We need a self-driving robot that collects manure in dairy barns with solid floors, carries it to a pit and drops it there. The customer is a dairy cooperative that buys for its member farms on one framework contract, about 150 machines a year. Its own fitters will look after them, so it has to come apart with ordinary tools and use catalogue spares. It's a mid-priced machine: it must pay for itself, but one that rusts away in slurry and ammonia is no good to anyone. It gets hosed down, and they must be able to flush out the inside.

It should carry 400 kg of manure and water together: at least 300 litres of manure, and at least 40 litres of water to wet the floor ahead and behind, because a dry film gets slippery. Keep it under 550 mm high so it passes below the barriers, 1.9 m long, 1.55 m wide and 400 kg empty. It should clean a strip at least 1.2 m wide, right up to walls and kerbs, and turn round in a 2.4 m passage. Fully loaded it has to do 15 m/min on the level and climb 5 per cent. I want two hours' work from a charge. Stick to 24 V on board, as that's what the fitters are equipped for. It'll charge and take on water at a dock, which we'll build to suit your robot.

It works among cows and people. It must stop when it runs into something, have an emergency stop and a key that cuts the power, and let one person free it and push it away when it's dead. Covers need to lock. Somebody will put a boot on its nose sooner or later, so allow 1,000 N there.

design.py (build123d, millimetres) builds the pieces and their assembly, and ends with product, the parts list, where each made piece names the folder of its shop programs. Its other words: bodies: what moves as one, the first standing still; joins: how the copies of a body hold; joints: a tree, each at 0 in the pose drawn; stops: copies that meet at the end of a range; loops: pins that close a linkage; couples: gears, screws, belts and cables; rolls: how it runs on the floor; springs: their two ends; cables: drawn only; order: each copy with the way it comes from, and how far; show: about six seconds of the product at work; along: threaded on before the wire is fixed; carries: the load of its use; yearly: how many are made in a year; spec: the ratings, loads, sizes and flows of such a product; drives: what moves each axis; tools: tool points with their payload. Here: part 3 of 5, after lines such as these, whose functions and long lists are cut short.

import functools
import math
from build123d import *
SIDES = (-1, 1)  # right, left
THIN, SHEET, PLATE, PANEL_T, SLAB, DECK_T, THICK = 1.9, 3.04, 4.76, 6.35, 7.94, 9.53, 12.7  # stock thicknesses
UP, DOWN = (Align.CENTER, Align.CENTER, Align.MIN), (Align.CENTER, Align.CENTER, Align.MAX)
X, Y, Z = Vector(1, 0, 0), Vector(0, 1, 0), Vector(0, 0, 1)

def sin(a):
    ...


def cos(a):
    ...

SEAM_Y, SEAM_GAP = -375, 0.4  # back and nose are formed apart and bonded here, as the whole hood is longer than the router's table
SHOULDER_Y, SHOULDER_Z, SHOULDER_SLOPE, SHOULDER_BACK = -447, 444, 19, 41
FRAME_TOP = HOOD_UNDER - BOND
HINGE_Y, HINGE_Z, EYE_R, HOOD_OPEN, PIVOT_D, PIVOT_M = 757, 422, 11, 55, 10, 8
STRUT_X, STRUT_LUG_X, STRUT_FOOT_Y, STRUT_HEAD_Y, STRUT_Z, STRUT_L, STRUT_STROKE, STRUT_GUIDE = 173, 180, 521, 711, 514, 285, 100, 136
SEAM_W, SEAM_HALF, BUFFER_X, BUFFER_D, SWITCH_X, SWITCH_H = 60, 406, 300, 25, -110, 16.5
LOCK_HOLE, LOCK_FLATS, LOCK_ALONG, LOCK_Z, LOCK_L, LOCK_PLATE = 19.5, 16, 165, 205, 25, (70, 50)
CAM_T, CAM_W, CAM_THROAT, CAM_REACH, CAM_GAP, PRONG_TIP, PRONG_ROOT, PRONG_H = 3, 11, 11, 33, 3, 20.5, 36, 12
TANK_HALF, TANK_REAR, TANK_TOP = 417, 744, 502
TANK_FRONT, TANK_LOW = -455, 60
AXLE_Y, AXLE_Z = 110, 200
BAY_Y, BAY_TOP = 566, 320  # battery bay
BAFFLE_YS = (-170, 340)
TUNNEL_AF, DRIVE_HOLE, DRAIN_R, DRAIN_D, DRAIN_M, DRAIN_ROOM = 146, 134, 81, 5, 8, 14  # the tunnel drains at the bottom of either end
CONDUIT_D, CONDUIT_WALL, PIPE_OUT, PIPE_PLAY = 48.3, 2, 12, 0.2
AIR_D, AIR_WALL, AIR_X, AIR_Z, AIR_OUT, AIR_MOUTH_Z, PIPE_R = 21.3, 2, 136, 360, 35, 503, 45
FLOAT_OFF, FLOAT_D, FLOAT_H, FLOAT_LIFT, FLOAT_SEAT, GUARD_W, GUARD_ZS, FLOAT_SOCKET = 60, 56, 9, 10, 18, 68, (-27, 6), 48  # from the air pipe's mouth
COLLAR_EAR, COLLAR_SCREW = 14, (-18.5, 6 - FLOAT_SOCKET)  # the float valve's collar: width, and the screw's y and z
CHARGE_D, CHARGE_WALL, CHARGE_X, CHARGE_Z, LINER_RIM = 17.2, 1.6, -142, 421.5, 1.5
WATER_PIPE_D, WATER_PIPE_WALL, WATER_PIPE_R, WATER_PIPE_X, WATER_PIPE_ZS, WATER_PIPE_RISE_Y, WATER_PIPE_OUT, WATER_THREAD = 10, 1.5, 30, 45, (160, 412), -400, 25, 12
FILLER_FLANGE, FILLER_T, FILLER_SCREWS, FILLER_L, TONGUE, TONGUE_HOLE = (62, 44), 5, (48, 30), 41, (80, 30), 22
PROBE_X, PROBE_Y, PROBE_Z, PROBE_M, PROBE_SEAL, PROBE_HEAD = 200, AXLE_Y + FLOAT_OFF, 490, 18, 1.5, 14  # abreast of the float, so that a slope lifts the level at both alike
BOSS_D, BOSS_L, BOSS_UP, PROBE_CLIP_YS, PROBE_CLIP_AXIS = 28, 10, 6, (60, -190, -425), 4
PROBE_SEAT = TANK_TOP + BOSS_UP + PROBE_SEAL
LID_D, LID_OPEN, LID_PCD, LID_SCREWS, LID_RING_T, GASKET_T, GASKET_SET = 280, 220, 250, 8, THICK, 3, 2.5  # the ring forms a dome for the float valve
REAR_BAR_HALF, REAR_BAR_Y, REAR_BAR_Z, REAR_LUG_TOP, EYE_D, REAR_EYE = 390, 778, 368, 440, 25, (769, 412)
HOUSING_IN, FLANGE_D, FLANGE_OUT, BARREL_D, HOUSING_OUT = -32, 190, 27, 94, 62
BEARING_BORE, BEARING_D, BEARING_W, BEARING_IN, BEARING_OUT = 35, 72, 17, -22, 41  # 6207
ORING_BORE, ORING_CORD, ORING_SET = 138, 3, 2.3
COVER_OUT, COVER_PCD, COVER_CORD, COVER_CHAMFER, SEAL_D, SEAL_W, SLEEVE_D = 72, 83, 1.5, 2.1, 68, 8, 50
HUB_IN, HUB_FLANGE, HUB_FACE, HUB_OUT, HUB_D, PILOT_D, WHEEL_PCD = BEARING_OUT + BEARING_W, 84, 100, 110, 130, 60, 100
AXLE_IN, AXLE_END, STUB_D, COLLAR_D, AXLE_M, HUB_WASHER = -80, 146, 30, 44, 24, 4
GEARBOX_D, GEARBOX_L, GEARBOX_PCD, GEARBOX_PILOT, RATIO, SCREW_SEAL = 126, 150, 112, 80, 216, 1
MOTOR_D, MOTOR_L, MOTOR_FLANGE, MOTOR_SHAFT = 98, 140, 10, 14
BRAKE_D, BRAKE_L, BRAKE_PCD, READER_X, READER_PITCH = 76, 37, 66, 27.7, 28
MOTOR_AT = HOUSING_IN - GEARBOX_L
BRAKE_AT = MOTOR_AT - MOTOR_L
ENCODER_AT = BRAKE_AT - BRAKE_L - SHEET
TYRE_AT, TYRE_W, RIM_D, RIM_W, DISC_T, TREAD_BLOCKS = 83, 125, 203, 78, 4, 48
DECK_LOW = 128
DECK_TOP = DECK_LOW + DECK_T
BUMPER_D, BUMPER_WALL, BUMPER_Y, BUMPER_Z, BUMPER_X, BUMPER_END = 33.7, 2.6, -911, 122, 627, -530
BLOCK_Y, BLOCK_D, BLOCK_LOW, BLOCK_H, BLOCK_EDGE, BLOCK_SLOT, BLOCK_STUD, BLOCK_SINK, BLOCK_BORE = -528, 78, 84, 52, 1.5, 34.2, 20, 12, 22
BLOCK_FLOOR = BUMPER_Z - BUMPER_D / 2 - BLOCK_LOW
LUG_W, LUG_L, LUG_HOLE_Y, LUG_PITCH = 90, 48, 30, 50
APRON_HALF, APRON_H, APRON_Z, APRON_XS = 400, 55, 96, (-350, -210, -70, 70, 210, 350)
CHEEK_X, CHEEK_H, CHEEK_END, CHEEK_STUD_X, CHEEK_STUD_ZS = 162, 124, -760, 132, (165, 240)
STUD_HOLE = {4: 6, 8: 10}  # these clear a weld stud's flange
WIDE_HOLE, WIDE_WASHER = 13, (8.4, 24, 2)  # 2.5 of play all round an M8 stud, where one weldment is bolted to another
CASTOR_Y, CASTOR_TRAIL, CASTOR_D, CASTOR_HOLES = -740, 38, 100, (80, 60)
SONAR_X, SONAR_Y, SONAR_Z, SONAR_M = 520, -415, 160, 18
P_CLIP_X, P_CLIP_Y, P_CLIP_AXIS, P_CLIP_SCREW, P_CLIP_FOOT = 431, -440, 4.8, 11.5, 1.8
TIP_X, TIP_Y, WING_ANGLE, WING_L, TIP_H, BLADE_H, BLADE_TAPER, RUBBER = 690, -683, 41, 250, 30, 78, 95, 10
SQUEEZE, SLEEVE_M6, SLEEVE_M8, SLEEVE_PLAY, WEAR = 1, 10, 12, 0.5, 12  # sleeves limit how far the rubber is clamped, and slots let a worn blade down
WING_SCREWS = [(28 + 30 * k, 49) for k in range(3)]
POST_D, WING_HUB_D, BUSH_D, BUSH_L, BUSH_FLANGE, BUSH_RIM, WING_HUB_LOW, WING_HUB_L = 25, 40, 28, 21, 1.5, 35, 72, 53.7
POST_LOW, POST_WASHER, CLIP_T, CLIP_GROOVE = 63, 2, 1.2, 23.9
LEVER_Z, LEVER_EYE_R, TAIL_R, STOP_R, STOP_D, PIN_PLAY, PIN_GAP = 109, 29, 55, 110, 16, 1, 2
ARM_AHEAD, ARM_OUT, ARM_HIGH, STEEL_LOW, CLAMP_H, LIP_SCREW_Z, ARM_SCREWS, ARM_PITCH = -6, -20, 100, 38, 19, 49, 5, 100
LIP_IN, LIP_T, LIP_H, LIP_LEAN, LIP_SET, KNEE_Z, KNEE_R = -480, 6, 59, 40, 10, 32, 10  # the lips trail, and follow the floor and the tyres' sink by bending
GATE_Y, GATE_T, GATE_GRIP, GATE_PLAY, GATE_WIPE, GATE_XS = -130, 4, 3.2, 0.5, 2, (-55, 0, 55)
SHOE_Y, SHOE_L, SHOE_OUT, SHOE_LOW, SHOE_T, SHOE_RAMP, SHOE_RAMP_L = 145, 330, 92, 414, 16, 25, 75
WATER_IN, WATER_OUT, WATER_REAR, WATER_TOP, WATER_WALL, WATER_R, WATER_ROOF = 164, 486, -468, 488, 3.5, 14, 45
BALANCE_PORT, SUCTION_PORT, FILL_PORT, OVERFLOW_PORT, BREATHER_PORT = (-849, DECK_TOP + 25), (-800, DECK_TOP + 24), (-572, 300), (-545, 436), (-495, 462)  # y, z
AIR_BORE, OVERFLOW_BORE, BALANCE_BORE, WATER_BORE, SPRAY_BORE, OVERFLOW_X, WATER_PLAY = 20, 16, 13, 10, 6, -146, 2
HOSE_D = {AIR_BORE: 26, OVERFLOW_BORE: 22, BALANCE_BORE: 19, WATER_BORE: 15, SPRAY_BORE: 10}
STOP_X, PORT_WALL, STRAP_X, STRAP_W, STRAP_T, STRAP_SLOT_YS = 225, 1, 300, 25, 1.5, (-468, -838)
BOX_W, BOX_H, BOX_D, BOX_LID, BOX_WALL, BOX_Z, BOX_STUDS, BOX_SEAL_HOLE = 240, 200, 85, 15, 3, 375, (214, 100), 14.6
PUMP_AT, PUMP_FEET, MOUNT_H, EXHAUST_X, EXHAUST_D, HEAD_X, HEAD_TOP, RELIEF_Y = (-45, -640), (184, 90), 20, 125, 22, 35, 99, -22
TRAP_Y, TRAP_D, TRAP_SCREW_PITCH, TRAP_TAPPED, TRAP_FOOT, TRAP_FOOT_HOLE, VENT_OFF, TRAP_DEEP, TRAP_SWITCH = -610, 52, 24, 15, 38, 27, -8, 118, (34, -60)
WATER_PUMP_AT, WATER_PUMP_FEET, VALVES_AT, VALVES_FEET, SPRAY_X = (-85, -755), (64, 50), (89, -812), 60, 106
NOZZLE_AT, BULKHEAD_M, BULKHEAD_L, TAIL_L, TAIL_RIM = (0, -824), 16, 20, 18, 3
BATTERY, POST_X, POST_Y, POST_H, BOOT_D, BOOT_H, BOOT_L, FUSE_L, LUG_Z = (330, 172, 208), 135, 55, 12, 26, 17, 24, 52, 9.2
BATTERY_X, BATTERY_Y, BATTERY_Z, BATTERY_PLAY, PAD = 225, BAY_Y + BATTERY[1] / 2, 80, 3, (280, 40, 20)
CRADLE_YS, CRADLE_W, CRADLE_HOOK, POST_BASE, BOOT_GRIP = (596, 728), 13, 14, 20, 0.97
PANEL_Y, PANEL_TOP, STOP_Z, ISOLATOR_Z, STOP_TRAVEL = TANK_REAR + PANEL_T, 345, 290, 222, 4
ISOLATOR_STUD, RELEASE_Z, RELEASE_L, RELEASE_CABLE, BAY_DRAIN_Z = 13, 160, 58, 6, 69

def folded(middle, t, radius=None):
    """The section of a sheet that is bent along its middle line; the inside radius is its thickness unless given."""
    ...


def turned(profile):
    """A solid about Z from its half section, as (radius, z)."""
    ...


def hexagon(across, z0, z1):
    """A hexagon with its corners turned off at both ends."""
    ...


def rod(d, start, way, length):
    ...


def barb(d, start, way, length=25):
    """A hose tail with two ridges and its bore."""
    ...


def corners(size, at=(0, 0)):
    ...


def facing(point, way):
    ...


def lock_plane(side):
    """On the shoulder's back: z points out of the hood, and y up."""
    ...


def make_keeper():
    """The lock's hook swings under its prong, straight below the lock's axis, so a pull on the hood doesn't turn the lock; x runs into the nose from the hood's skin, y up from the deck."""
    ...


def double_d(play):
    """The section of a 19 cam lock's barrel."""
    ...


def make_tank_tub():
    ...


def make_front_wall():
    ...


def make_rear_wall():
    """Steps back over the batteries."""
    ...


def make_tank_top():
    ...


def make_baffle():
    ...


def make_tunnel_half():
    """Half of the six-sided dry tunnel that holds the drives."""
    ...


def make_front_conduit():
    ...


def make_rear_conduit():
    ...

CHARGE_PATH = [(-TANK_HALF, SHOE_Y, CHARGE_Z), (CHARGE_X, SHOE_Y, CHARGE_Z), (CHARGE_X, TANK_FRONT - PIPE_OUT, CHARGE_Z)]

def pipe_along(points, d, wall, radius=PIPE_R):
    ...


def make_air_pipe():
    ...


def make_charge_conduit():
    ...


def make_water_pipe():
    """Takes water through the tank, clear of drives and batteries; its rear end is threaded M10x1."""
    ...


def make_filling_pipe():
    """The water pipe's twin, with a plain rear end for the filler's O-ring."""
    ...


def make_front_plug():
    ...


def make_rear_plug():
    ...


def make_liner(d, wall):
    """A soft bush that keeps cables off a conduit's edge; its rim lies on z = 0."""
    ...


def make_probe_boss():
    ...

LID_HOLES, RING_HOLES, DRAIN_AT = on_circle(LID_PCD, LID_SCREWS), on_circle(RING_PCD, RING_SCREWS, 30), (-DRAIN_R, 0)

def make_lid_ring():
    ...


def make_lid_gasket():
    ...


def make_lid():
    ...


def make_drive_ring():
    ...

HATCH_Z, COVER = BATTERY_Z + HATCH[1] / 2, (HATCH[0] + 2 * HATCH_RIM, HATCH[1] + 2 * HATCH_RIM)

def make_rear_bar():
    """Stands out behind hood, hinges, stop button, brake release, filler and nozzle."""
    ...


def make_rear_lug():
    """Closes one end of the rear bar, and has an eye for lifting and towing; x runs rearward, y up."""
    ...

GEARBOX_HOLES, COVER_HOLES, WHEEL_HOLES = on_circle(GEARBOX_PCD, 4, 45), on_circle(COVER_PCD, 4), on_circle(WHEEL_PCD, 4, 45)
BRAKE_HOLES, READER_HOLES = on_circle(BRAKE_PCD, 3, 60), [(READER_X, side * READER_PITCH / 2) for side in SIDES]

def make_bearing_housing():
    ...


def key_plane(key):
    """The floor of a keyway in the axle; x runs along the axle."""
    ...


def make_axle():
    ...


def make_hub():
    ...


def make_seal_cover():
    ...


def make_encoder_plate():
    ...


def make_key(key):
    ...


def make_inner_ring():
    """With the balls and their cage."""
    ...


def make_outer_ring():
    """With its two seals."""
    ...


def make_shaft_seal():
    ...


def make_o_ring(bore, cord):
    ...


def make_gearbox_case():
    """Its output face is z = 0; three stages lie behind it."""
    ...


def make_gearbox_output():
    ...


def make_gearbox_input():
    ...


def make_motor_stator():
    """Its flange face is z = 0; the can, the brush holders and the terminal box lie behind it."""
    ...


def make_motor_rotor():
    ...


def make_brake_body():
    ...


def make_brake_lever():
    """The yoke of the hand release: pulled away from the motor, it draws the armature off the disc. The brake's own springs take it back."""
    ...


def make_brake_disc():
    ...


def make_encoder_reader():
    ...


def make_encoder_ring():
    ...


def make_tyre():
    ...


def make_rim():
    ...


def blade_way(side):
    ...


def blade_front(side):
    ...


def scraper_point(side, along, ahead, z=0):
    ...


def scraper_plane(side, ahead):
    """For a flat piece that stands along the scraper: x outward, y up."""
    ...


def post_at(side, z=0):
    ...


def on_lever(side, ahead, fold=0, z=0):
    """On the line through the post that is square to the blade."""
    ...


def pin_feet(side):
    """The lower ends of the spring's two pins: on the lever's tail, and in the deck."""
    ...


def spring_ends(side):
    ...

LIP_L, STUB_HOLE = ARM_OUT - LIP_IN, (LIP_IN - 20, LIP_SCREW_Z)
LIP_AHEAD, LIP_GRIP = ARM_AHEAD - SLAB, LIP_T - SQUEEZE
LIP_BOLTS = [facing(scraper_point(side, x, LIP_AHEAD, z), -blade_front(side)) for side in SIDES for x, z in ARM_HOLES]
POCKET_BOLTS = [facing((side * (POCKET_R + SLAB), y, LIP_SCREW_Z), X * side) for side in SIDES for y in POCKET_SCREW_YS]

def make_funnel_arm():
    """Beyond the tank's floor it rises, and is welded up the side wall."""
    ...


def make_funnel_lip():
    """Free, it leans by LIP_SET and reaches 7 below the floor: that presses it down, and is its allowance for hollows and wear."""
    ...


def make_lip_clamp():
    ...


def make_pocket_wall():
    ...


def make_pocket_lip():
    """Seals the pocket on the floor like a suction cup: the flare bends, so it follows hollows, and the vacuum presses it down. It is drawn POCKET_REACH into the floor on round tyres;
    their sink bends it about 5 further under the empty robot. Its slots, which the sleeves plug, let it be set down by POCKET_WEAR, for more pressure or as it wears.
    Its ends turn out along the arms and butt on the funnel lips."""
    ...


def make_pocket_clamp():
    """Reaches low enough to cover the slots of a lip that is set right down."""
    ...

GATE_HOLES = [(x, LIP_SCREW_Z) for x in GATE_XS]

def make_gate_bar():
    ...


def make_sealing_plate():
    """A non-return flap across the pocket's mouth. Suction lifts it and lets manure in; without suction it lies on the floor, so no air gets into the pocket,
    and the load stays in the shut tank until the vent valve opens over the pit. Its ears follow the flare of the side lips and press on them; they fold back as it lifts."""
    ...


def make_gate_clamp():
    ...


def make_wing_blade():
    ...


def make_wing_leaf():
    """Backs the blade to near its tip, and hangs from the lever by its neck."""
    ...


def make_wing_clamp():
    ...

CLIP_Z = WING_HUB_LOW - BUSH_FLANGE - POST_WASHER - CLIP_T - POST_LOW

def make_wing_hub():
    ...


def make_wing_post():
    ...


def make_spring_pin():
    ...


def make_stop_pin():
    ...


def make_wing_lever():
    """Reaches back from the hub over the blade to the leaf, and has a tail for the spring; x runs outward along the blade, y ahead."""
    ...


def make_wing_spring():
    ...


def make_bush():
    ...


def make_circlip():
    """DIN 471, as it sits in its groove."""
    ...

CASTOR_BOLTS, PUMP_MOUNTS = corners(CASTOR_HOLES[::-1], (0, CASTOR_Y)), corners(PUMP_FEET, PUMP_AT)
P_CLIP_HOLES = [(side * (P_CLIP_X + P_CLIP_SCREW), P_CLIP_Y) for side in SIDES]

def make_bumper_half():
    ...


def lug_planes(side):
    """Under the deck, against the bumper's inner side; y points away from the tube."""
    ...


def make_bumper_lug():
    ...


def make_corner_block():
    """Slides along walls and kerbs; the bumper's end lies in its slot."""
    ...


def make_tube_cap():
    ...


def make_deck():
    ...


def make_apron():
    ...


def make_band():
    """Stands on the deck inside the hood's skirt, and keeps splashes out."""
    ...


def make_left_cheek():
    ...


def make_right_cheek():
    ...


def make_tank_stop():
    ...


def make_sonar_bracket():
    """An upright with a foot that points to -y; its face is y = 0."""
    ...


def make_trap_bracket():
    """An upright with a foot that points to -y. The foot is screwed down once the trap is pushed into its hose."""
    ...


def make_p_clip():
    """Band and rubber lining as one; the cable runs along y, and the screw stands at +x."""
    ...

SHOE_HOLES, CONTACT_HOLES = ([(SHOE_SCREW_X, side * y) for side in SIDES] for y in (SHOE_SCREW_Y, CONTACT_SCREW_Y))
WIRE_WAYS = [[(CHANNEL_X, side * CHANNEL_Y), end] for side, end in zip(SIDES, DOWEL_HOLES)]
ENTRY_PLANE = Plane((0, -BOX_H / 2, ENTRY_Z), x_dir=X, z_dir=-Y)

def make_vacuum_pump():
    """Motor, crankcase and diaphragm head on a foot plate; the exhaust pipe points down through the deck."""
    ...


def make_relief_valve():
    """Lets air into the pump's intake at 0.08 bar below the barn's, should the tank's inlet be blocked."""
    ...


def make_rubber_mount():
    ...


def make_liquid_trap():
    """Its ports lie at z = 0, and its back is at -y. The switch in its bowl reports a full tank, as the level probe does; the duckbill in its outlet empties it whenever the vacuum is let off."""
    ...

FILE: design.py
def make_float_valve():
    """Its socket seals on the air pipe, whose mouth is z = 0, and a screw draws its slit collar tight. Air comes in over the rim of a splash guard, and goes up through the seat and across to the pipe.
    Slurry gets in only by the holes in the guard's floor, and lifts the float onto the seat at 7 above the level probe."""
    (low, rim), middle, end = GUARD_ZS, (0, FLOAT_OFF / 2), (0, FLOAT_OFF)
    with BuildPart() as valve:
        for width, z0, z1, mode in ((GUARD_W, low, rim, Mode.ADD), (GUARD_W - 4, low + 2, rim, Mode.SUBTRACT), (40, 0, 11, Mode.ADD), (36, 2, 9, Mode.SUBTRACT)):
            with BuildSketch(Plane.XY.offset(z0)):
                SlotCenterPoint(middle, end, width)
            extrude(amount=z1 - z0, mode=mode)
        with Locations((0, COLLAR_SCREW[0] + 1.5, COLLAR_SCREW[1])):
            Box(COLLAR_EAR, COLLAR_EAR, 12)
        add([rod(AIR_D + 5, (0, 0, 0), -Z, FLOAT_SOCKET), rod(14, (*end, low), Z, -low - FLOAT_LIFT - FLOAT_H)])
        add([rod(AIR_D, (0, 0, 0), -Z, FLOAT_SOCKET), rod(AIR_D - 2 * AIR_WALL, (0, 0, 0), Z, 2), rod(FLOAT_SEAT, (*end, 0), Z, 2), rod(8.8, (*end, low), Z, FLOAT_H),
             *[rod(14, (side * 17, FLOAT_OFF + 12, low), Z, 2) for side in SIDES]], mode=Mode.SUBTRACT)
        with Locations((0, -AIR_D, -FLOAT_SOCKET)):
            Box(1.5, 2 * AIR_D, 14, align=UP, mode=Mode.SUBTRACT)
        add(rod(4.5, (-COLLAR_EAR / 2, *COLLAR_SCREW), X, COLLAR_EAR), mode=Mode.SUBTRACT)
    return valve.part


def make_float():
    """Closed-cell, with a rubber face on top; its stem runs in the guard's floor."""
    r = FLOAT_D / 2
    return turned([(0, 0), (r - 2, 0), (r, -2), (r, 2 - FLOAT_H), (r - 2, -FLOAT_H), (4, -FLOAT_H), (4, -FLOAT_H - 22), (0, -FLOAT_H - 22)])


def make_vent_valve():
    with BuildPart() as valve:
        add([rod(20, (0, 0, 0), -Z, 11), hexagon(27, 0, 22), rod(12, (0, 0, 22), Z, 38), rod(20, (0, 0, 11), -X, 34)])
        with BuildSketch(Plane.XY.offset(25)):
            RectangleRounded(30, 32, 6)
        extrude(amount=30)
        add([rod(14, (0, 0, -11), Z, 26), rod(14, (-34, 0, 11), X, 34)], mode=Mode.SUBTRACT)
    return valve.part


def make_water_pump():
    with BuildPart() as pump:
        with BuildSketch():
            RectangleRounded(WATER_PUMP_FEET[0] + 16, WATER_PUMP_FEET[1] + 16, 8)
            with Locations(*corners(WATER_PUMP_FEET)):
                Circle(2.75, mode=Mode.SUBTRACT)
        extrude(amount=4)
        Box(30, 50, 20, align=UP)
        add(rod(48, (0, 55, 36), -Y, 80))
        with BuildSketch(Plane.XZ.offset(25)):
            with Locations((0, 36)):
                RectangleRounded(50, 54, 10)
        extrude(amount=34)
        add([barb(WATER_BORE, (side * 25, SUCTION_PORT[0] - WATER_PUMP_AT[1], 24), X * side, TAIL_L) for side in SIDES])
    return pump.part


def make_spray_valves():
    """Two solenoid valves on one block: the inlet and the front outlet are at -x, the rear outlet at +y."""
    outlet = AXLE_Z - DECK_TOP
    with BuildPart() as valves:
        with BuildSketch():
            RectangleRounded(24, VALVES_FEET + 14, 6)
            with GridLocations(0, VALVES_FEET, 1, 2):
                Circle(2.75, mode=Mode.SUBTRACT)
        extrude(amount=4)
        Box(64, 44, 72, align=UP)
        with Locations((0, 0, 74)), GridLocations(34, 0, 2, 1):
            Cylinder(14, 28, align=UP)
            Cylinder(5, 64)
        add([barb(WATER_BORE, (-32, SUCTION_PORT[0] - VALVES_AT[1], 24), -X, TAIL_L), barb(SPRAY_BORE, (-32, NOZZLE_AT[1] - VALVES_AT[1], outlet), -X, TAIL_L), barb(WATER_BORE, (SPRAY_X - VALVES_AT[0], 22, outlet), Y, TAIL_L)])
    return valves.part


def make_nozzle():
    """A bulkhead holder with a hose tail above. The jet strikes a deflector below, and fans out toward -y."""
    with BuildPart() as nozzle:
        add([hexagon(22, -7, 0), turned([(0, -32), (6, -32), (8, -30), (8, BULKHEAD_L), (0, BULKHEAD_L)]), barb(SPRAY_BORE, (0, 0, BULKHEAD_L), Z, TAIL_L)])
        add(rod(2, (0, 0, -24), Z, 24 + BULKHEAD_L), mode=Mode.SUBTRACT)
        with BuildSketch(Plane.YZ):
            with BuildLine():
                Polyline((-9, -20), (2, -20), (2, -25), (-9, -28), close=True)
            make_face()
        extrude(amount=9, both=True, mode=Mode.SUBTRACT)
    return nozzle.part


def make_rear_nozzle():
    """Screws onto its pipe. The jet strikes a deflector, and fans out toward -y and away from the tank, over the rear bar."""
    with BuildPart() as nozzle:
        add([hexagon(17, 0, 16), rod(14, (0, 0, 16), Z, 18)])
        add([rod(WATER_PIPE_D, (0, 0, 0), Z, WATER_THREAD), rod(2, (0, 0, 0), Z, 26)], mode=Mode.SUBTRACT)
        with BuildSketch(Plane.YZ):
            with BuildLine():
                Polyline((-8, 22), (2, 22), (2, 25), (-8, 33), close=True)
            make_face()
        extrude(amount=8, both=True, mode=Mode.SUBTRACT)
    return nozzle.part


def make_filler():
    """The cone guides the station's spout into a lip seal, and the spout pushes the poppet open. Undocked, the poppet shuts the mouth flush.
    The flange takes the docking blows into the control panel; only an O-ring touches the pipe, and it is drawn with the body"""
    neck, r, deep = FILLER_L - 10, WATER_PIPE_D / 2, WATER_PIPE_OUT - PANEL_T + 2
    with BuildPart() as filler:
        with BuildSketch():
            RectangleRounded(*FILLER_FLANGE, 7)
            with Locations(*corners(FILLER_SCREWS)):
                Circle(3.5, mode=Mode.SUBTRACT)
        extrude(amount=FILLER_T)
        add(turned([(0, 0), (14, 0), (14, neck), (20, FILLER_L), (18, FILLER_L), (7.5, neck), (7, neck), (6.8, neck - 0.5), (6.5, neck), (0, neck)]))
        add(turned([(0, 0), (r + 1.5, 0), (r + 0.5, 1), (r + 0.5, 8), (r, 8.5), (r, 10.5), (r + 0.5, 11), (r + 0.5, deep), (3.5, deep), (3.5, neck - 3), (0, neck - 3)]), mode=Mode.SUBTRACT)
    return filler.part


def tank_fitting(bore):
    """The spigot and rim that are spun into a water tank's wall."""
    r = bore / 2
    return turned([(r - 1.5, -WATER_WALL), (r + PORT_WALL, -WATER_WALL), (r + PORT_WALL, 0), (r + 4, 0), (r + 4, TAIL_RIM), (r - 1.5, TAIL_RIM)])


def make_hose_tail(bore):
    with BuildPart() as outlet:
        add([tank_fitting(bore), barb(bore, (0, 0, TAIL_RIM), Z, TAIL_L)])
    return outlet.part


def make_overflow():
    """An elbow; its tail points to -y."""
    out, r = WATER_IN + OVERFLOW_X, OVERFLOW_BORE / 2
    with BuildPart() as elbow:
        add([tank_fitting(OVERFLOW_BORE), rod(2 * r + 3, (0, 0, TAIL_RIM), Z, out + r), rod(2 * r, (0, 0, out), -Y, r + 3), barb(OVERFLOW_BORE, (0, -r - 3, out), -Y, TAIL_L)])
        add([rod(2 * r - 3, (0, 0, 0), Z, out + r), rod(2 * r - 3.2, (0, 0, out), -Y, r + 4)], mode=Mode.SUBTRACT)
    return elbow.part


def make_breather():
    with BuildPart() as breather:
        add([tank_fitting(WATER_BORE), turned([(1, TAIL_RIM), (9, TAIL_RIM), (9, 7), (7, 9), (1, 9)])])
    return breather.part


HOSE_X, HEAD_Z, PIPE_HOSE_Y = WATER_IN - TAIL_RIM, DECK_TOP + MOUNT_H + HEAD_TOP, TANK_FRONT - WATER_PIPE_OUT + TAIL_L

# Each hose: its bore, its bends' radius, and its way from fitting to fitting
HOSES = {
    "Tank air hose": (AIR_BORE, 0, [(AIR_X, TANK_FRONT - AIR_OUT + 25, AIR_Z), (AIR_X, TRAP_Y + TRAP_D / 2, AIR_Z)]),
    "Pump air hose": (AIR_BORE, 77, [(AIR_X - TRAP_D / 2, TRAP_Y, AIR_Z), (PUMP_AT[0] + HEAD_X, TRAP_Y, AIR_Z), (PUMP_AT[0] + HEAD_X, TRAP_Y, HEAD_Z)]),
    "Filling hose": (WATER_BORE, 45, [(-WATER_PIPE_X, PIPE_HOSE_Y, WATER_PIPE_ZS[0]), (-WATER_PIPE_X, FILL_PORT[0], WATER_PIPE_ZS[0]), (-WATER_PIPE_X, *FILL_PORT), (-HOSE_X, *FILL_PORT)]),
    "Suction hose": (WATER_BORE, 0, [(-HOSE_X, *SUCTION_PORT), (WATER_PUMP_AT[0] - 25, *SUCTION_PORT)]),
    "Pressure hose": (WATER_BORE, 0, [(WATER_PUMP_AT[0] + 25, *SUCTION_PORT), (VALVES_AT[0] - 32, *SUCTION_PORT)]),
    "Balance hose": (BALANCE_BORE, 0, [(-HOSE_X, *BALANCE_PORT), (HOSE_X, *BALANCE_PORT)]),
    "Front spray hose": (SPRAY_BORE, 30, [(VALVES_AT[0] - 32, NOZZLE_AT[1], AXLE_Z), (*NOZZLE_AT, AXLE_Z), (*NOZZLE_AT, DECK_LOW + BULKHEAD_L)]),
    "Rear spray hose": (WATER_BORE, 45, [(SPRAY_X, VALVES_AT[1] + 22, AXLE_Z), (SPRAY_X, -600, AXLE_Z), (WATER_PIPE_X, -530, WATER_PIPE_ZS[0]), (WATER_PIPE_X, PIPE_HOSE_Y, WATER_PIPE_ZS[0])]),
    "Overflow hose": (OVERFLOW_BORE, 0, [(OVERFLOW_X, OVERFLOW_PORT[0], OVERFLOW_PORT[1] - OVERFLOW_BORE / 2 - 3), (OVERFLOW_X, OVERFLOW_PORT[0], DECK_LOW - 25)]),
    "Drain hose": (OVERFLOW_BORE, 0, [(AIR_X, TRAP_Y, AIR_Z - TRAP_DEEP), (AIR_X, TRAP_Y, DECK_LOW - 25)])}


def make_hose(name):
    bore, radius, points = HOSES[name]
    return pipe_along(points, HOSE_D[bore], (HOSE_D[bore] - bore) / 2, radius)


def make_hose_clip(bore):
    """Drawn tight; its worm lies at +x."""
    r = HOSE_D[bore] / 2 - 0.3
    with BuildPart() as clip:
        Cylinder(r + 0.7, 9)
        with Locations((r + 2, 0, 0)):
            Box(5, 12, 9)
        add([rod(7, (r + 4, -6, 0), Y, 12), Plane((r + 4, 6, 0), z_dir=Y) * hexagon(7, 0, 5)])
        Cylinder(r, 9, mode=Mode.SUBTRACT)
    return clip.part


def barrel_sensor(d, front, back, across):
    with BuildPart() as sensor:
        add([turned([(0, front), (d / 2 - 2, front), (d / 2 - 0.7, front - 1.5), (d / 2 - 0.7, front - 5), (d / 2, front - 5), (d / 2, -back), (4, -back), (3, 8 - back - 16), (0, -back - 8)]), hexagon(across, -4, 0)])
    return sensor.part


def make_level_probe():
    """Its tip points to +z. The lead leaves the low head sideways, within the hexagon's flats, so a socket passes over it."""
    tip, r = PROBE_SEAT - PROBE_Z, PROBE_M / 2
    with BuildPart() as probe:
        add([turned([(0, tip), (r - 2, tip), (r - 0.7, tip - 1.5), (r - 0.7, tip - 10), (r, tip - 10), (r, 0), (7, 0), (7, 1 - PROBE_HEAD), (6, -PROBE_HEAD), (0, -PROBE_HEAD)]), hexagon(27, -6, 0)])
    return probe.part


def make_probe_clip():
    """The cable runs along y."""
    with BuildPart() as clip:
        Box(20, 20, 1.5, align=UP)
        Box(8, 10, PROBE_CLIP_AXIS + 3.5, align=UP)
        add(rod(4.2, (0, -10, PROBE_CLIP_AXIS), Y, 20), mode=Mode.SUBTRACT)
    return clip.part


def make_sonar():
    return barrel_sensor(SONAR_M, 22, 30, 24)


def make_hood_switch():
    with BuildPart() as switch:
        with BuildSketch():
            RectangleRounded(46, 26, 3)
            with GridLocations(32, 0, 2, 1):
                Circle(STUD_HOLE[4] / 2, mode=Mode.SUBTRACT)
        extrude(amount=8)
        Box(18, 26, SWITCH_H, align=UP)
    return switch.part


def make_hood_buffer():
    high = FRAME_TOP - THIN - TANK_TOP
    return turned([(0, 0), (BUFFER_D / 2, 0), (BUFFER_D / 2 - 2, high - 2), (BUFFER_D / 2 - 4, high), (0, high)])


def make_battery():
    with BuildPart() as battery:
        Box(*BATTERY, align=UP)
        fillet(battery.edges(), 4)
        with BuildSketch(Plane.XY.offset(BATTERY[2] - 24)):
            Rectangle(BATTERY[0] + 2, BATTERY[1] + 2)
            RectangleRounded(BATTERY[0] - 2, BATTERY[1] - 2, 3, mode=Mode.SUBTRACT)
        extrude(amount=2, mode=Mode.SUBTRACT)
        for side in SIDES:
            add([rod(POST_BASE, (side * POST_X, POST_Y, BATTERY[2]), Z, 5), Pos(side * POST_X, POST_Y, BATTERY[2]) * hexagon(13, 5, POST_H)])
    return battery.part


def terminal_cover(length, width):
    """Grips a battery's post and covers its screw and lug; the lead leaves toward -y."""
    with BuildPart() as cover:
        with BuildSketch():
            Circle(BOOT_D / 2)
            Rectangle(width, length, align=(Align.CENTER, Align.MAX))
        extrude(amount=BOOT_H)
        fillet(cover.edges().group_by(Axis.Z)[-1], 1.5)
        add([rod(POST_BASE * BOOT_GRIP, (0, 0, 0), Z, POST_H + 2), rod(8.4, (0, 0, LUG_Z), -Y, length)], mode=Mode.SUBTRACT)
    return cover.part


def make_terminal_boot():
    return terminal_cover(BOOT_L, 14)


def make_fuse_holder():
    """The fuse lies under the plus post's own screw, so no lead is unfused, and its boot is pushed over both."""
    with BuildPart() as holder:
        add(terminal_cover(FUSE_L, 22))
        add(rod(8.4, (0, -BOOT_D / 2, LUG_Z), -Y, FUSE_L - BOOT_L))
    return holder.part


def make_battery_pad():
    with BuildPart() as pad:
        Box(*PAD, align=DOWN)
    return pad.part


def make_drain_plug():
    """Its duckbill lets water out of the tunnel or the battery bay, and none in."""
    with BuildPart() as plug:
        add(screw(turned([(0, 0), (6, 0), (6, 9), (5, 10), (0, 10)]), DRAIN_M, 10, 5, 10))
        Cylinder(2, 30, mode=Mode.SUBTRACT)
    return plug.part


def make_stop_button():
    """Its collar ends 8 short of the head's top, so a boot or a flat hand presses the head home."""
    with BuildPart() as button:
        add([turned([(0, 0), (28, 0), (28, 24), (26, 24), (26, 3), (14.7, 3), (14.7, 11), (9.1, 11), (9.1, 7 - STOP_TRAVEL), (0, 7 - STOP_TRAVEL)]), rod(22, (0, 0, 0), -Z, 13)])
    return button.part


def make_stop_head():
    with BuildPart() as head:
        with Locations((0, 0, 18)):
            Cylinder(20, 14, align=UP)
        fillet(head.edges().group_by(Axis.Z)[-1], 8)
        add(rod(18, (0, 0, 7), Z, 12))
    return head.part


def make_stop_contacts():
    with BuildPart() as contacts:
        with Locations((0, 0, -13)):
            Box(22, 38, 34, align=DOWN)
            Box(30, 30, 8, align=DOWN)
    return contacts.part


def make_isolator():
    """Its body lies behind the panel, and its neck points through it. One pole breaks the batteries' plus and the other the dock's; the four studs wear boots."""
    with BuildPart() as isolator:
        add([turned([(0, -38), (24, -38), (26, -36), (26, 0), (11, 0), (11, 14), (5.1, 14), (5.1, -4), (0, -4)]), *[rod(14, (x, y, -36), -Z, 16) for x, y in corners((2 * ISOLATOR_STUD,) * 2)]])
    return isolator.part


def make_isolator_key():
    with BuildPart() as handle:
        add([rod(16, (0, 0, 14), Z, 16), rod(10, (0, 0, 14), -Z, 17)])
        with Locations((0, 0, 20)):
            Box(8, 44, 12, align=UP)
        fillet(handle.edges().filter_by(Axis.X).group_by(Axis.Z)[-1], 5)
    return handle.part


def make_release_body():
    """Lies behind the panel, with an adjuster for each cable, and at -x the switch that opens the stop circuit while the handle is out."""
    back = 8 - RELEASE_L
    with BuildPart() as body:
        add([turned([(0, back), (13, back), (13, -3), (16, -3), (16, 0), (11, 0), (11, 14), (5.1, 14), (5.1, -28), (0, -28)]), *[rod(8, (side * RELEASE_CABLE, 0, back), -Z, 8) for side in SIDES]])
        with Locations((-14, 0, -28)):
            Box(12, 14, 28)
        with Locations((0, 0, -28)):
            Box(2 * RELEASE_CABLE + 3, 3, RELEASE_L - 38, align=DOWN, mode=Mode.SUBTRACT)
        add([rod(2.5, (side * RELEASE_CABLE, 0, -28), -Z, RELEASE_L) for side in SIDES], mode=Mode.SUBTRACT)
    return body.part


def make_release_handle():
    with BuildPart() as handle:
        add(rod(14, (-28, 0, 36), X, 56))
        fillet(handle.edges().filter_by(GeomType.CIRCLE), 4)
        add([rod(12, (0, 0, 14), Z, 22), rod(10, (0, 0, 14), -Z, 41)])
    return handle.part


def make_lock_barrel():
    with BuildPart() as barrel:
        extrude(double_d(0), amount=-LOCK_L)
        add(turned([(0, 0), (11.5, 0), (11.5, 1.5), (10.5, 2.5), (0, 2.5)]))
        Hole(6.55)
    return barrel.part


def make_lock_cam():
    """The plug with its hook, as it hangs when locked."""
    back, low = CAM_THROAT + CAM_W, -CAM_REACH - CAM_W
    with BuildPart() as cam:
        add(rod(13, (0, 0, 2.5), -Z, LOCK_L + 8))
        with BuildSketch(Plane.XY.offset(-LOCK_L - 0.2)):
            with BuildLine():
                FilletPolyline((-9, 9), (-9, -9), (CAM_THROAT, -9), (CAM_THROAT, -CAM_REACH), (-10, -CAM_REACH), (-10, low), (back, low), (back, 9), radius=3, close=True)
            make_face()
        extrude(amount=-CAM_T)
        Box(2.3, 7.8, 20, mode=Mode.SUBTRACT)
    return cam.part


def strut_eye(x, way):
    with BuildPart() as eye:
        with Locations((x, 0, 0)):
            Cylinder(9, 10)
            with Locations((way * 8.5, 0, 0)):
                Box(17, 12.8, 10)
            Hole(PIVOT_D / 2 + 0.05)
        add(rod(14.4, (x + way * 17, 0, 0), X * way, 3))
    return eye.part


def make_strut_tube():
    end = STRUT_GUIDE + 26
    with BuildPart() as strut:
        add([strut_eye(0, 1), Plane.YZ * turned([(0, 20), (7, 20), (9, 22), (9, end - 13), (8.4, end - 11), (9, end - 9), (9, end), (4.1, end), (4.1, STRUT_GUIDE), (7, STRUT_GUIDE), (7, 26), (0, 26)])])
    return strut.part


def make_strut_rod():
    """Its piston meets the tube's guide at full length, and so ends the hood's swing."""
    with BuildPart() as strut:
        add([strut_eye(STRUT_L, -1), rod(8, (STRUT_GUIDE, 0, 0), X, STRUT_L - 20 - STRUT_GUIDE), rod(13.8, (STRUT_GUIDE, 0, 0), -X, 8)])
    return strut.part


def make_castor_plate():
    with BuildPart() as plate:
        with BuildSketch():
            RectangleRounded(100, 85, 7.5)
            with Locations(*corners(CASTOR_HOLES)):
                Circle(4.5, mode=Mode.SUBTRACT)
        extrude(amount=-3)
        add(turned([(0, -3), (29.5, -3), (23, -7.9), (6, -7.9), (6, -15.7), (9, -15.7), (7, -18.7), (0, -18.7)]))
    return plate.part


def make_castor_fork():
    axle = CASTOR_D / 2 - DECK_LOW
    with BuildPart() as fork:
        with BuildSketch(Plane.YZ):
            add(folded([(-23.25, -100), (-23.25, -14.25), (23.25, -14.25), (23.25, -100)], 2.5))
        extrude(amount=CASTOR_D, both=True)
        with BuildSketch(Plane.XZ):
            with BuildLine():
                Polyline((32, -10), (32, -20), (8 - CASTOR_TRAIL, axle - 11), (-11 - CASTOR_TRAIL, axle - 11), (-14 - CASTOR_TRAIL, axle + 4), (-32, -10), close=True)
            make_face()
        extrude(amount=CASTOR_D, both=True, mode=Mode.INTERSECT)
        add([turned([(0, -13), (32, -13), (29.5, -8), (0, -8)]), rod(10, (-CASTOR_TRAIL, -31, axle), Y, 62)])
        add([Plane((-CASTOR_TRAIL, side * 24.5, axle), z_dir=Y * side) * hexagon(16, 0, 6) for side in SIDES])
        Cylinder(6.1, 40, mode=Mode.SUBTRACT)
    return fork.part


def make_castor_wheel():
    axle = Location((-CASTOR_TRAIL, 0, CASTOR_D / 2 - DECK_LOW), (90, 0, 0))
    with BuildPart() as wheel:
        with Locations(axle):
            Cylinder(CASTOR_D / 2, 32)
            fillet(wheel.edges().filter_by(GeomType.CIRCLE), 5)
            with Locations((0, 0, 16), (0, 0, -16)):
                Cylinder(38, 2, mode=Mode.SUBTRACT)
                Cylinder(33, 19.2, mode=Mode.SUBTRACT)
            Cylinder(11, 43.6)
            Hole(5.1)
    return wheel.part


# ---------------------------------------------------------------- fasteners, all stainless
PITCH = {3: 0.5, 4: 0.7, 5: 0.8, 6: 1, 8: 1.25, 10: 1.5, 12: 1.75, 24: 3}
ACROSS = {4: 7, 5: 8, 6: 10, 8: 13, 10: 16, 12: 18, 24: 36}
FLANGE_NUT = {4: (4.6, 10), 6: (6, 14.2), 8: (8, 17.9)}  # height, flange
KEY_SIZE = {3: 2.5, 4: 3, 5: 4, 6: 5, 8: 6, 10: 8}


def screw(head, d, length, socket=0, top=0):
    with BuildPart() as body:
        add([turned([(0, -length), (0.42 * d, -length), (d / 2, 0.08 * d - length), (d / 2, 0), (0, 0)]), head])
        if socket:
            with BuildSketch(Plane.XY.offset(top)):
                RegularPolygon(socket / 2, 6, major_radius=False)
            extrude(amount=-0.55 * d, mode=Mode.SUBTRACT)
    return body.part


@functools.cache
def make_cap_screw(d, length):
    r = {3: 5.5, 4: 7, 5: 8.5, 6: 10, 8: 13, 10: 16}[d] / 2
    return screw(turned([(0, 0), (r, 0), (r, 0.9 * d), (r - 0.09 * d, d), (0, d)]), d, length, KEY_SIZE[d], d)


@functools.cache
def make_hex_screw(d, length):
    return screw(hexagon(ACROSS[d], 0, {6: 4, 8: 5.3, 12: 7.5}[d]), d, length)


@functools.cache
def make_sunk_screw(d, length):
    return screw(turned([(0, 0), (1.12 * d, 0), (d / 2, -0.62 * d), (0, -0.62 * d)]), d, length, 3)


@functools.cache
def make_shoulder_screw(shoulder):
    """ISO 7379, a 10 shoulder on an M8 thread; the shoulder's end is z = 0."""
    r, top = PIVOT_D / 2 - 0.01, shoulder + 7
    return screw(turned([(0, 0), (r, 0), (r, shoulder), (8, shoulder), (8, top - 0.5), (7.5, top), (0, top)]), PIVOT_M, 13, 5, top)


@functools.cache
def make_set_screw(d, length):
    return screw(rod(d, (0, 0, 0), -Z, 1), d, length, d / 2)


@functools.cache
def make_stud(d, length):
    r, flange = d / 2, d / 2 + (0.75 if d < 8 else 0.5)
    return turned([(0, 0), (flange, 0), (flange, 1), (r, 1), (r, length - 0.5), (r - 0.5, length), (0, length)])


@functools.cache
def make_nut(d, high, across=0, flange=0, collar=0):
    with BuildPart() as nut:
        add(hexagon(across or ACROSS[d], 0, high))
        if flange:
            add(turned([(0, 0), (flange / 2, 0), (flange / 2, 0.18 * d), (0.48 * ACROSS[d], 0.36 * d), (0, 0.36 * d)]))
        if collar:
            add(turned([(0, high), (0.47 * ACROSS[d], high), (0.4 * ACROSS[d], high + collar), (0, high + collar)]))
        Cylinder(d / 2, 4 * high, mode=Mode.SUBTRACT)
    return nut.part


def make_flange_nut(d):
    return make_nut(d, FLANGE_NUT[d][0], flange=FLANGE_NUT[d][1])


@functools.cache
def make_washer(bore, outer, t):
    return turned([(bore / 2, 0), (outer / 2, 0), (outer / 2, t), (bore / 2, t)])


# ---------------------------------------------------------------- places; a pair is listed right side first
def placed(piece, places):
    return [place * piece for place in places]


def within(frames, places):
    return [frame * place for frame in frames for place in places]


def spots(points, z, down=False):
    return [Location((x, y, z), (180 * down, 0, 0)) for x, y in points]


def level(z, down=False):
    return spots([(0, 0)], z, down)


def upright(y):
    """For a flat piece that stands across the robot, with its z pointing forward."""
    return Location((0, y, 0), (90, 0, 0))


def keeper_plane(side):
    lock, inward = lock_plane(side), Vector(-side * sin(SHOULDER_BACK), -cos(SHOULDER_BACK), 0)
    return Plane((lock.origin.X, lock.origin.Y, DECK_TOP), x_dir=inward, z_dir=inward.cross(Z)).location


def sideways(x, y, z, inward=False):
    """A pair of places whose z points out of the robot's sides, and whose x points rearward."""
    return [Plane((side * x, y, z), x_dir=Y, z_dir=X * side * (1 - 2 * inward)).location for side in SIDES]


def on_edge(x):
    """A pair of places for pieces of THICK plate whose inner faces lie x from the middle."""
    return [Plane.YZ.offset(side * (x + THICK / 2)).location for side in SIDES]


def clipped_ends(bore):
    """The hoses of one bore, each with the place of a clip on either fitting. The lower ends of overflow and drain are free."""
    ends = [(name, Vector(points[k]), (Vector(points[3 * k + 1]) - Vector(points[k])).normalized()) for name, (d, _, points) in HOSES.items() for k in (0, -1) if d == bore and not (k and d == OVERFLOW_BORE)]
    return [(name, Plane(end + way * 7, x_dir=X if abs(way.Z) > 0.5 else Z, z_dir=way).location) for name, end, way in ends]


def clips(bore):
    return placed(make_hose_clip(bore), [place for _, place in clipped_ends(bore)])


DRIVES = [Plane((side * TANK_HALF, AXLE_Y, AXLE_Z), x_dir=Z, z_dir=X * side).location for side in SIDES]
BEARINGS = within(DRIVES, level(BEARING_IN) + level(BEARING_OUT))
POSTS = [Pos(post_at(side)) for side in SIDES]
LOCKS = [lock_plane(side).location for side in SIDES]
LUGS = lug_planes(-1) + lug_planes(1)
LUG_HOLES = [(side * LUG_PITCH / 2, LUG_HOLE_Y) for side in SIDES]
BLOCKS = [Pos(side * BUMPER_X, BLOCK_Y, BLOCK_LOW) for side in SIDES]
SONARS = [Location((side * SONAR_X, SONAR_Y, DECK_TOP), (0, 0, -90 * side)) for side in SIDES]
CASTOR = Location((0, CASTOR_Y, DECK_LOW), (0, 0, -90))
BOX = Location((0, TANK_FRONT, BOX_Z), (90, 0, 0))
SHOE = Location((-TANK_HALF, SHOE_Y, SHOE_LOW), (0, 0, 180))
TRAP = Pos(AIR_X, TRAP_Y, AIR_Z)
STOP, ISOLATOR, RELEASE, BAY_DRAIN = (Location((0, y, z), (-90, 0, 0)) for y, z in ((PANEL_Y, STOP_Z), (TANK_REAR, ISOLATOR_Z), (TANK_REAR, RELEASE_Z), (PANEL_Y, BAY_DRAIN_Z)))
HATCHES = [Location((side * BATTERY_X, PANEL_Y, HATCH_Z), (-90, 0, 0)) for side in SIDES]
TERMINALS = [Vector(side * (BATTERY_X + end * POST_X), BATTERY_Y + POST_Y, BATTERY_Z + BATTERY[2]) for side in SIDES for end in (side * -1, side)]  # from right to left: minus, plus, minus, plus
FILLER = Location((-WATER_PIPE_X, PANEL_Y, WATER_PIPE_ZS[1]), (-90, 0, 0))
REAR_NOZZLE = Location((WATER_PIPE_X, TANK_REAR + WATER_PIPE_OUT - WATER_THREAD, WATER_PIPE_ZS[1]), (-90, 0, 180))
ENTRY_AT = BOX * ENTRY_PLANE.location
DOWELS = [SHOE * Plane((*end, 0), x_dir=Vector(start) - Vector(end), z_dir=Z).location for start, end in WIRE_WAYS]
HOLD_DOWNS = within([SHOE], spots(CONTACT_HOLES, 0))
PROBE = facing((PROBE_X, PROBE_Y, PROBE_SEAT), -Z)
AIR_MOUTH = Pos(0, AXLE_Y, AIR_MOUTH_Z)
BRAKES = within(DRIVES, level(BRAKE_AT, True))
NOSE_STUDS = [(x, APRON_Z, SLAB) for x in APRON_XS] + [(side * CHEEK_STUD_X, z, SHEET) for side in SIDES for z in CHEEK_STUD_ZS]
SWITCH_STUDS = [(SWITCH_X + side * 16, SEAM_Y) for side in SIDES]
LID_Z = TANK_TOP + LID_RING_T + GASKET_SET
GRIP = RUBBER - SQUEEZE
WING_BOLTS = [facing(scraper_point(side, x, -RUBBER / 2, z), blade_front(side)) for side in SIDES for x, z in WING_SCREWS]
GATE_BOLTS = within([upright(GATE_Y)], spots(GATE_HOLES, 0))

if __name__ == "__main__":
    assembly = Compound(children=[
        Pos() * make_tank_tub(),  # Tank tub-1
        Pos(0, TANK_FRONT, 0) * make_front_wall(),  # Front wall-1
        Pos() * make_rear_wall(),  # Rear wall-1
        Pos(0, 0, TANK_TOP) * make_tank_top(),  # Tank top-1
        *placed(make_baffle(), [Pos(0, y, 0) for y in BAFFLE_YS]),  # Baffle
        *placed(make_tunnel_half(), [Location((0, AXLE_Y, AXLE_Z), (0, 0, turn)) for turn in (180, 0)]),  # Tunnel half
        facing((0, TANK_FRONT - PIPE_OUT, AXLE_Z), Y) * make_front_conduit(),  # Front conduit-1
        facing((0, AXLE_Y + TUNNEL_AF / 2, AXLE_Z), Y) * make_rear_conduit(),  # Rear conduit-1
        Pos() * make_air_pipe(),  # Air pipe-1
        Pos() * make_charge_conduit(),  # Charge conduit-1
        Pos(-WATER_PIPE_X, 0, 0) * make_filling_pipe(),  # Filling pipe-1
        Pos(WATER_PIPE_X, 0, 0) * make_water_pipe(),  # Water pipe-1
        *placed(make_rear_lug(), [Plane.YZ.offset(side * (REAR_BAR_HALF + DECK_T / 2)).location for side in SIDES]),  # Rear lug
        facing((0, REAR_BAR_Y, REAR_BAR_Z), X) * make_rear_bar(),  # Rear bar-1
        *placed(make_liner(CONDUIT_D, CONDUIT_WALL), [facing((0, AXLE_Y + way * TUNNEL_AF / 2, AXLE_Z), Y * -way) for way in SIDES]),  # Conduit bush
        Location((0, TANK_FRONT - PIPE_OUT, AXLE_Z), (90, 0, 0)) * make_front_plug(),  # Front plug-1
        Location((0, BAY_Y + PIPE_OUT, AXLE_Z), (-90, 0, 180)) * make_rear_plug(),  # Rear plug-1
        facing(CHARGE_PATH[-1], -Y) * make_liner(CHARGE_D, CHARGE_WALL),  # Charge bush-1
        Pos(PROBE_X, PROBE_Y, TANK_TOP + BOSS_UP - BOSS_L) * make_probe_boss(),  # Probe boss-1
        PROBE * make_level_probe(),  # Level probe-1
        PROBE * make_washer(18.7, 26, PROBE_SEAL),  # Probe seal-1
        *placed(make_probe_clip(), [Pos(PROBE_X, y, TANK_TOP) for y in PROBE_CLIP_YS]),  # Probe clip
        AIR_MOUTH * make_float_valve(),  # Float valve-1
        AIR_MOUTH * Pos(0, FLOAT_OFF, -FLOAT_LIFT) * make_float(),  # Float-1
        AIR_MOUTH * facing((COLLAR_EAR / 2, *COLLAR_SCREW), X) * make_cap_screw(4, 20),  # Collar screw-1
        AIR_MOUTH * facing((-COLLAR_EAR / 2, *COLLAR_SCREW), -X) * make_flange_nut(4),  # Collar nut-1
        Pos(0, AXLE_Y, TANK_TOP) * make_lid_ring(),  # Lid ring-1
        Pos(0, AXLE_Y, TANK_TOP + LID_RING_T) * make_lid_gasket(),  # Lid gasket-1
        *placed(make_washer(6.2, SLEEVE_M6, GASKET_SET), within([Pos(0, AXLE_Y, 0)], spots(LID_HOLES, TANK_TOP + LID_RING_T))),  # Lid sleeve
        Pos(0, AXLE_Y, LID_Z) * make_lid(),  # Flushing lid-1
        *placed(make_hex_screw(6, 12), within([Pos(0, AXLE_Y, 0)], spots(LID_HOLES, LID_Z + SHEET))),  # Lid screw
        *placed(make_stud(8, 20), [facing((x, TANK_FRONT, z), -Y) for x, z, _ in NOSE_STUDS]),  # Nose stud
        *placed(make_washer(*WIDE_WASHER), [facing((x, TANK_FRONT - t, z), -Y) for x, z, t in NOSE_STUDS]),  # Nose washer
        *placed(make_flange_nut(8), [facing((x, TANK_FRONT - t - WIDE_WASHER[2], z), -Y) for x, z, t in NOSE_STUDS]),  # Nose nut

        *placed(make_drive_ring(), DRIVES),  # Drive ring
        *placed(make_drain_plug(), [*within(DRIVES, spots([DRAIN_AT], THICK)), BAY_DRAIN]),  # Drain plug
        *placed(make_bearing_housing(), DRIVES),  # Bearing housing
        *placed(make_o_ring(ORING_BORE, ORING_CORD), within(DRIVES, level(THICK - ORING_SET / 2))),  # Housing O-ring
        *placed(make_cap_screw(10, 25), within(DRIVES, spots(RING_HOLES, FLANGE_OUT))),  # Housing screw
        *placed(make_axle(), DRIVES),  # Axle
        *placed(make_inner_ring(), BEARINGS),  # Bearing inner ring
        *placed(make_outer_ring(), BEARINGS),  # Bearing outer ring
        *placed(make_o_ring(BEARING_D, COVER_CORD), within(DRIVES, level(HOUSING_OUT - 0.3 * COVER_CHAMFER))),  # Cover O-ring
        *placed(make_seal_cover(), DRIVES),  # Seal cover
        *placed(make_shaft_seal(), within(DRIVES, level(COVER_OUT - 0.5, True))),  # Shaft seal
        *placed(make_cap_screw(5, 20), within(DRIVES, spots(COVER_HOLES, COVER_OUT))),  # Seal cover screw
        *placed(make_key("stub"), within(DRIVES, [key_plane("stub").location])),  # Gearbox key
        *placed(make_key("hub"), within(DRIVES, [key_plane("hub").location])),  # Hub key
        *placed(make_hub(), DRIVES),  # Wheel hub
        *placed(make_washer(25, 44, HUB_WASHER), within(DRIVES, level(HUB_OUT))),  # Axle washer
        *placed(make_nut(AXLE_M, 21.5, collar=7.2), within(DRIVES, level(HUB_OUT + HUB_WASHER))),  # Axle nut
        *placed(make_rim(), within(DRIVES, level(TYRE_AT))),  # Rim
        *placed(make_tyre(), within(DRIVES, level(TYRE_AT))),  # Tyre
        *placed(make_hex_screw(12, 20), within(DRIVES, spots(WHEEL_HOLES, HUB_FACE + DISC_T))),  # Wheel screw
        *placed(make_gearbox_case(), within(DRIVES, level(HOUSING_IN))),  # Gearbox case
        *placed(make_gearbox_output(), within(DRIVES, level(HOUSING_IN))),  # Gearbox output
        *placed(make_gearbox_input(), within(DRIVES, level(HOUSING_IN))),  # Gearbox input
        *placed(make_washer(8.7, 14, SCREW_SEAL), within(DRIVES, spots(GEARBOX_HOLES, FLANGE_OUT))),  # Gearbox screw seal
        *placed(make_cap_screw(8, 70), within(DRIVES, spots(GEARBOX_HOLES, FLANGE_OUT + SCREW_SEAL))),  # Gearbox screw
        *placed(make_motor_stator(), within(DRIVES, level(MOTOR_AT))),  # Motor stator
        *placed(make_motor_rotor(), within(DRIVES, level(MOTOR_AT))),  # Motor rotor
        *placed(make_cap_screw(6, 20), within(DRIVES, spots(GEARBOX_HOLES, MOTOR_AT - MOTOR_FLANGE, True))),  # Motor screw
        *placed(make_brake_body(), BRAKES),  # Brake body
        *placed(make_brake_disc(), BRAKES),  # Brake disc
        *placed(make_brake_lever(), BRAKES),  # Brake lever
        *placed(make_encoder_plate(), within(DRIVES, level(BRAKE_AT - BRAKE_L, True))),  # Encoder plate
        *placed(make_cap_screw(4, 50), within(DRIVES, spots(BRAKE_HOLES, ENCODER_AT, True))),  # Brake screw
        *placed(make_encoder_reader(), within(DRIVES, level(ENCODER_AT, True))),  # Encoder reader
        *placed(make_encoder_ring(), within(DRIVES, level(ENCODER_AT, True))),  # Encoder ring
        *placed(make_cap_screw(3, 10), within(DRIVES, spots(READER_HOLES, ENCODER_AT - 7, True))),  # Reader screw
        *placed(make_set_screw(3, 4), within(DRIVES, [facing((-8, 0, ENCODER_AT - 14), -X)])),  # Encoder set screw

        *placed(make_funnel_arm(), [scraper_plane(side, ARM_AHEAD - SLAB / 2) for side in SIDES]),  # Funnel arm
        *placed(make_funnel_lip(), [Plane(scraper_point(side, LIP_IN + LIP_L / 2, LIP_AHEAD), x_dir=blade_way(side) * side, z_dir=Z).location for side in SIDES]),  # Funnel lip
        *placed(make_lip_clamp(), [scraper_plane(side, LIP_AHEAD - LIP_GRIP - SHEET / 2) for side in SIDES]),  # Lip clamp

        *placed(make_washer(8.2, SLEEVE_M8, LIP_GRIP), LIP_BOLTS),  # Lip sleeve
        *placed(make_hex_screw(8, 16), within(LIP_BOLTS, level(LIP_GRIP + SHEET))),  # Lip screw
        Pos() * make_pocket_wall(),  # Pocket wall-1
        Pos() * make_pocket_lip(),  # Pocket lip-1
        Pos() * make_pocket_clamp(),  # Pocket clamp-1
        *placed(make_washer(8.2, SLEEVE_M8, LIP_GRIP), POCKET_BOLTS),  # Pocket sleeve
        *placed(make_hex_screw(8, 16), within(POCKET_BOLTS, level(LIP_GRIP + SHEET))),  # Pocket screw
        upright(GATE_Y + SLAB / 2) * make_gate_bar(),  # Gate bar-1
        Pos(0, GATE_Y - GATE_T, 0) * make_sealing_plate(),  # Sealing plate-1
        upright(GATE_Y - GATE_GRIP - SHEET / 2) * make_gate_clamp(),  # Gate clamp-1
        *placed(make_washer(6.2, SLEEVE_M6, GATE_GRIP), GATE_BOLTS),  # Gate sleeve
        *placed(make_hex_screw(6, 16), within(GATE_BOLTS, level(GATE_GRIP + SHEET))),  # Gate screw
        *placed(make_wing_post(), within(POSTS, level(POST_LOW))),  # Wing post
        *placed(make_wing_hub(), within(POSTS, level(WING_HUB_LOW))),  # Wing hub
        *placed(make_bush(), within(POSTS, level(WING_HUB_LOW, True) + level(WING_HUB_LOW + WING_HUB_L))),  # Wing bush
        *placed(make_washer(POST_D, BUSH_RIM, POST_WASHER), within(POSTS, level(POST_LOW + CLIP_Z + CLIP_T))),  # Wing washer
        *placed(make_circlip(), within(POSTS, level(POST_LOW + CLIP_Z))),  # Wing circlip
        *placed(make_wing_lever(), [Plane(post_at(side, LEVER_Z + DECK_T / 2), x_dir=blade_way(side), z_dir=Z * -side).location for side in SIDES]),  # Wing lever
        *placed(make_stop_pin(), [Pos(on_lever(side, -STOP_R, 0, LEVER_Z)) for side in SIDES]),  # Stop pin
        *placed(make_spring_pin(), [Pos(at) for side in SIDES for at in pin_feet(side)]),  # Spring pin
        *placed(make_wing_spring(), [facing(fixed, moving - fixed) for fixed, moving in map(spring_ends, SIDES)]),  # Wing spring
        *placed(make_wing_leaf(), [scraper_plane(side, -RUBBER / 2 - SLAB / 2) for side in SIDES]),  # Wing leaf
        *placed(make_wing_blade(), [scraper_plane(side, 0) for side in SIDES]),  # Wing blade
        *placed(make_wing_clamp(), [scraper_plane(side, RUBBER / 2 - SQUEEZE + SHEET / 2) for side in SIDES]),  # Wing clamp
        *placed(make_washer(8.2, SLEEVE_M8, GRIP), WING_BOLTS),  # Wing sleeve
        *placed(make_hex_screw(8, 20), within(WING_BOLTS, level(GRIP + SHEET))),  # Wing screw

        Pos(0, 0, DECK_LOW) * make_deck(),  # Deck-1
        upright(TANK_FRONT - SLAB / 2) * make_apron(),  # Apron-1
        Pos(0, 0, DECK_TOP) * make_right_cheek(),  # Right cheek-1
        Pos(0, 0, DECK_TOP) * make_left_cheek(),  # Left cheek-1
        Pos(0, 0, DECK_TOP) * make_band(),  # Splash band-1
        *placed(make_keeper(), [keeper_plane(side) for side in SIDES]),  # Lock keeper
        *placed(make_tank_stop(), [Pos(side * STOP_X, WATER_REAR + WATER_PLAY, DECK_TOP) for side in SIDES]),  # Tank stop
        *placed(make_sonar_bracket(), SONARS),  # Sonar bracket
        *placed(make_sonar(), sideways(SONAR_X - SHEET, SONAR_Y, SONAR_Z)),  # Sonar
        *placed(make_nut(SONAR_M, 4, 24), sideways(SONAR_X, SONAR_Y, SONAR_Z)),  # Sonar nut
        *placed(make_p_clip(), [Location((side * P_CLIP_X, P_CLIP_Y, DECK_TOP), (0, 0, 90 - 90 * side)) for side in SIDES]),  # Cable clip
        *placed(make_cap_screw(5, 10), spots(P_CLIP_HOLES, DECK_TOP + P_CLIP_FOOT)),  # Cable clip screw
        *placed(make_bumper_half(), [Location((0, 0, BUMPER_Z), (0, turn, 0)) for turn in (180, 0)]),  # Bumper half
        *placed(make_bumper_lug(), LUGS),  # Bumper lug
        *placed(make_stud(8, 20), within(LUGS, spots(LUG_HOLES, SLAB, True))),  # Bumper stud
        *placed(make_washer(*WIDE_WASHER), within(LUGS, spots(LUG_HOLES, 0, True))),  # Bumper washer
        *placed(make_flange_nut(8), within(LUGS, spots(LUG_HOLES, -WIDE_WASHER[2], True))),  # Bumper nut
        *placed(make_tube_cap(), [facing((side * BUMPER_X, BUMPER_END, BUMPER_Z), Y) for side in SIDES]),  # Tube cap
        *placed(make_corner_block(), BLOCKS),  # Corner block
        *placed(make_stud(8, 20), within(BLOCKS, spots([(0, -BLOCK_STUD)], BLOCK_FLOOR, True))),  # Block stud
        *placed(make_flange_nut(8), within(BLOCKS, spots([(0, -BLOCK_STUD)], BLOCK_SINK, True))),  # Block nut
        CASTOR * make_castor_plate(),  # Castor plate-1
        CASTOR * make_castor_fork(),  # Castor fork-1
        CASTOR * make_castor_wheel(),  # Castor wheel-1
        *placed(make_hex_screw(8, 12), spots(CASTOR_BOLTS, DECK_LOW - 3, True)),  # Castor screw

        *placed(make_rubber_mount(), spots(PUMP_MOUNTS, DECK_TOP)),  # Pump mount
        Pos(*PUMP_AT, DECK_TOP + MOUNT_H) * make_vacuum_pump(),  # Vacuum pump-1
        *placed(make_cap_screw(6, 10), spots(PUMP_MOUNTS, DECK_TOP + MOUNT_H + 4)),  # Pump screw
        Pos(PUMP_AT[0] + HEAD_X, PUMP_AT[1] + RELIEF_Y, HEAD_Z) * make_relief_valve(),  # Relief valve-1
        Pos(AIR_X, TRAP_Y - TRAP_D / 2, DECK_TOP) * make_trap_bracket(),  # Trap bracket-1
        TRAP * make_liquid_trap(),  # Liquid trap-1
        *placed(make_cap_screw(5, 16), [TRAP * facing((side * TRAP_SCREW_PITCH / 2, -TRAP_D / 2 - PLATE, 0), -Y) for side in SIDES]),  # Trap screw
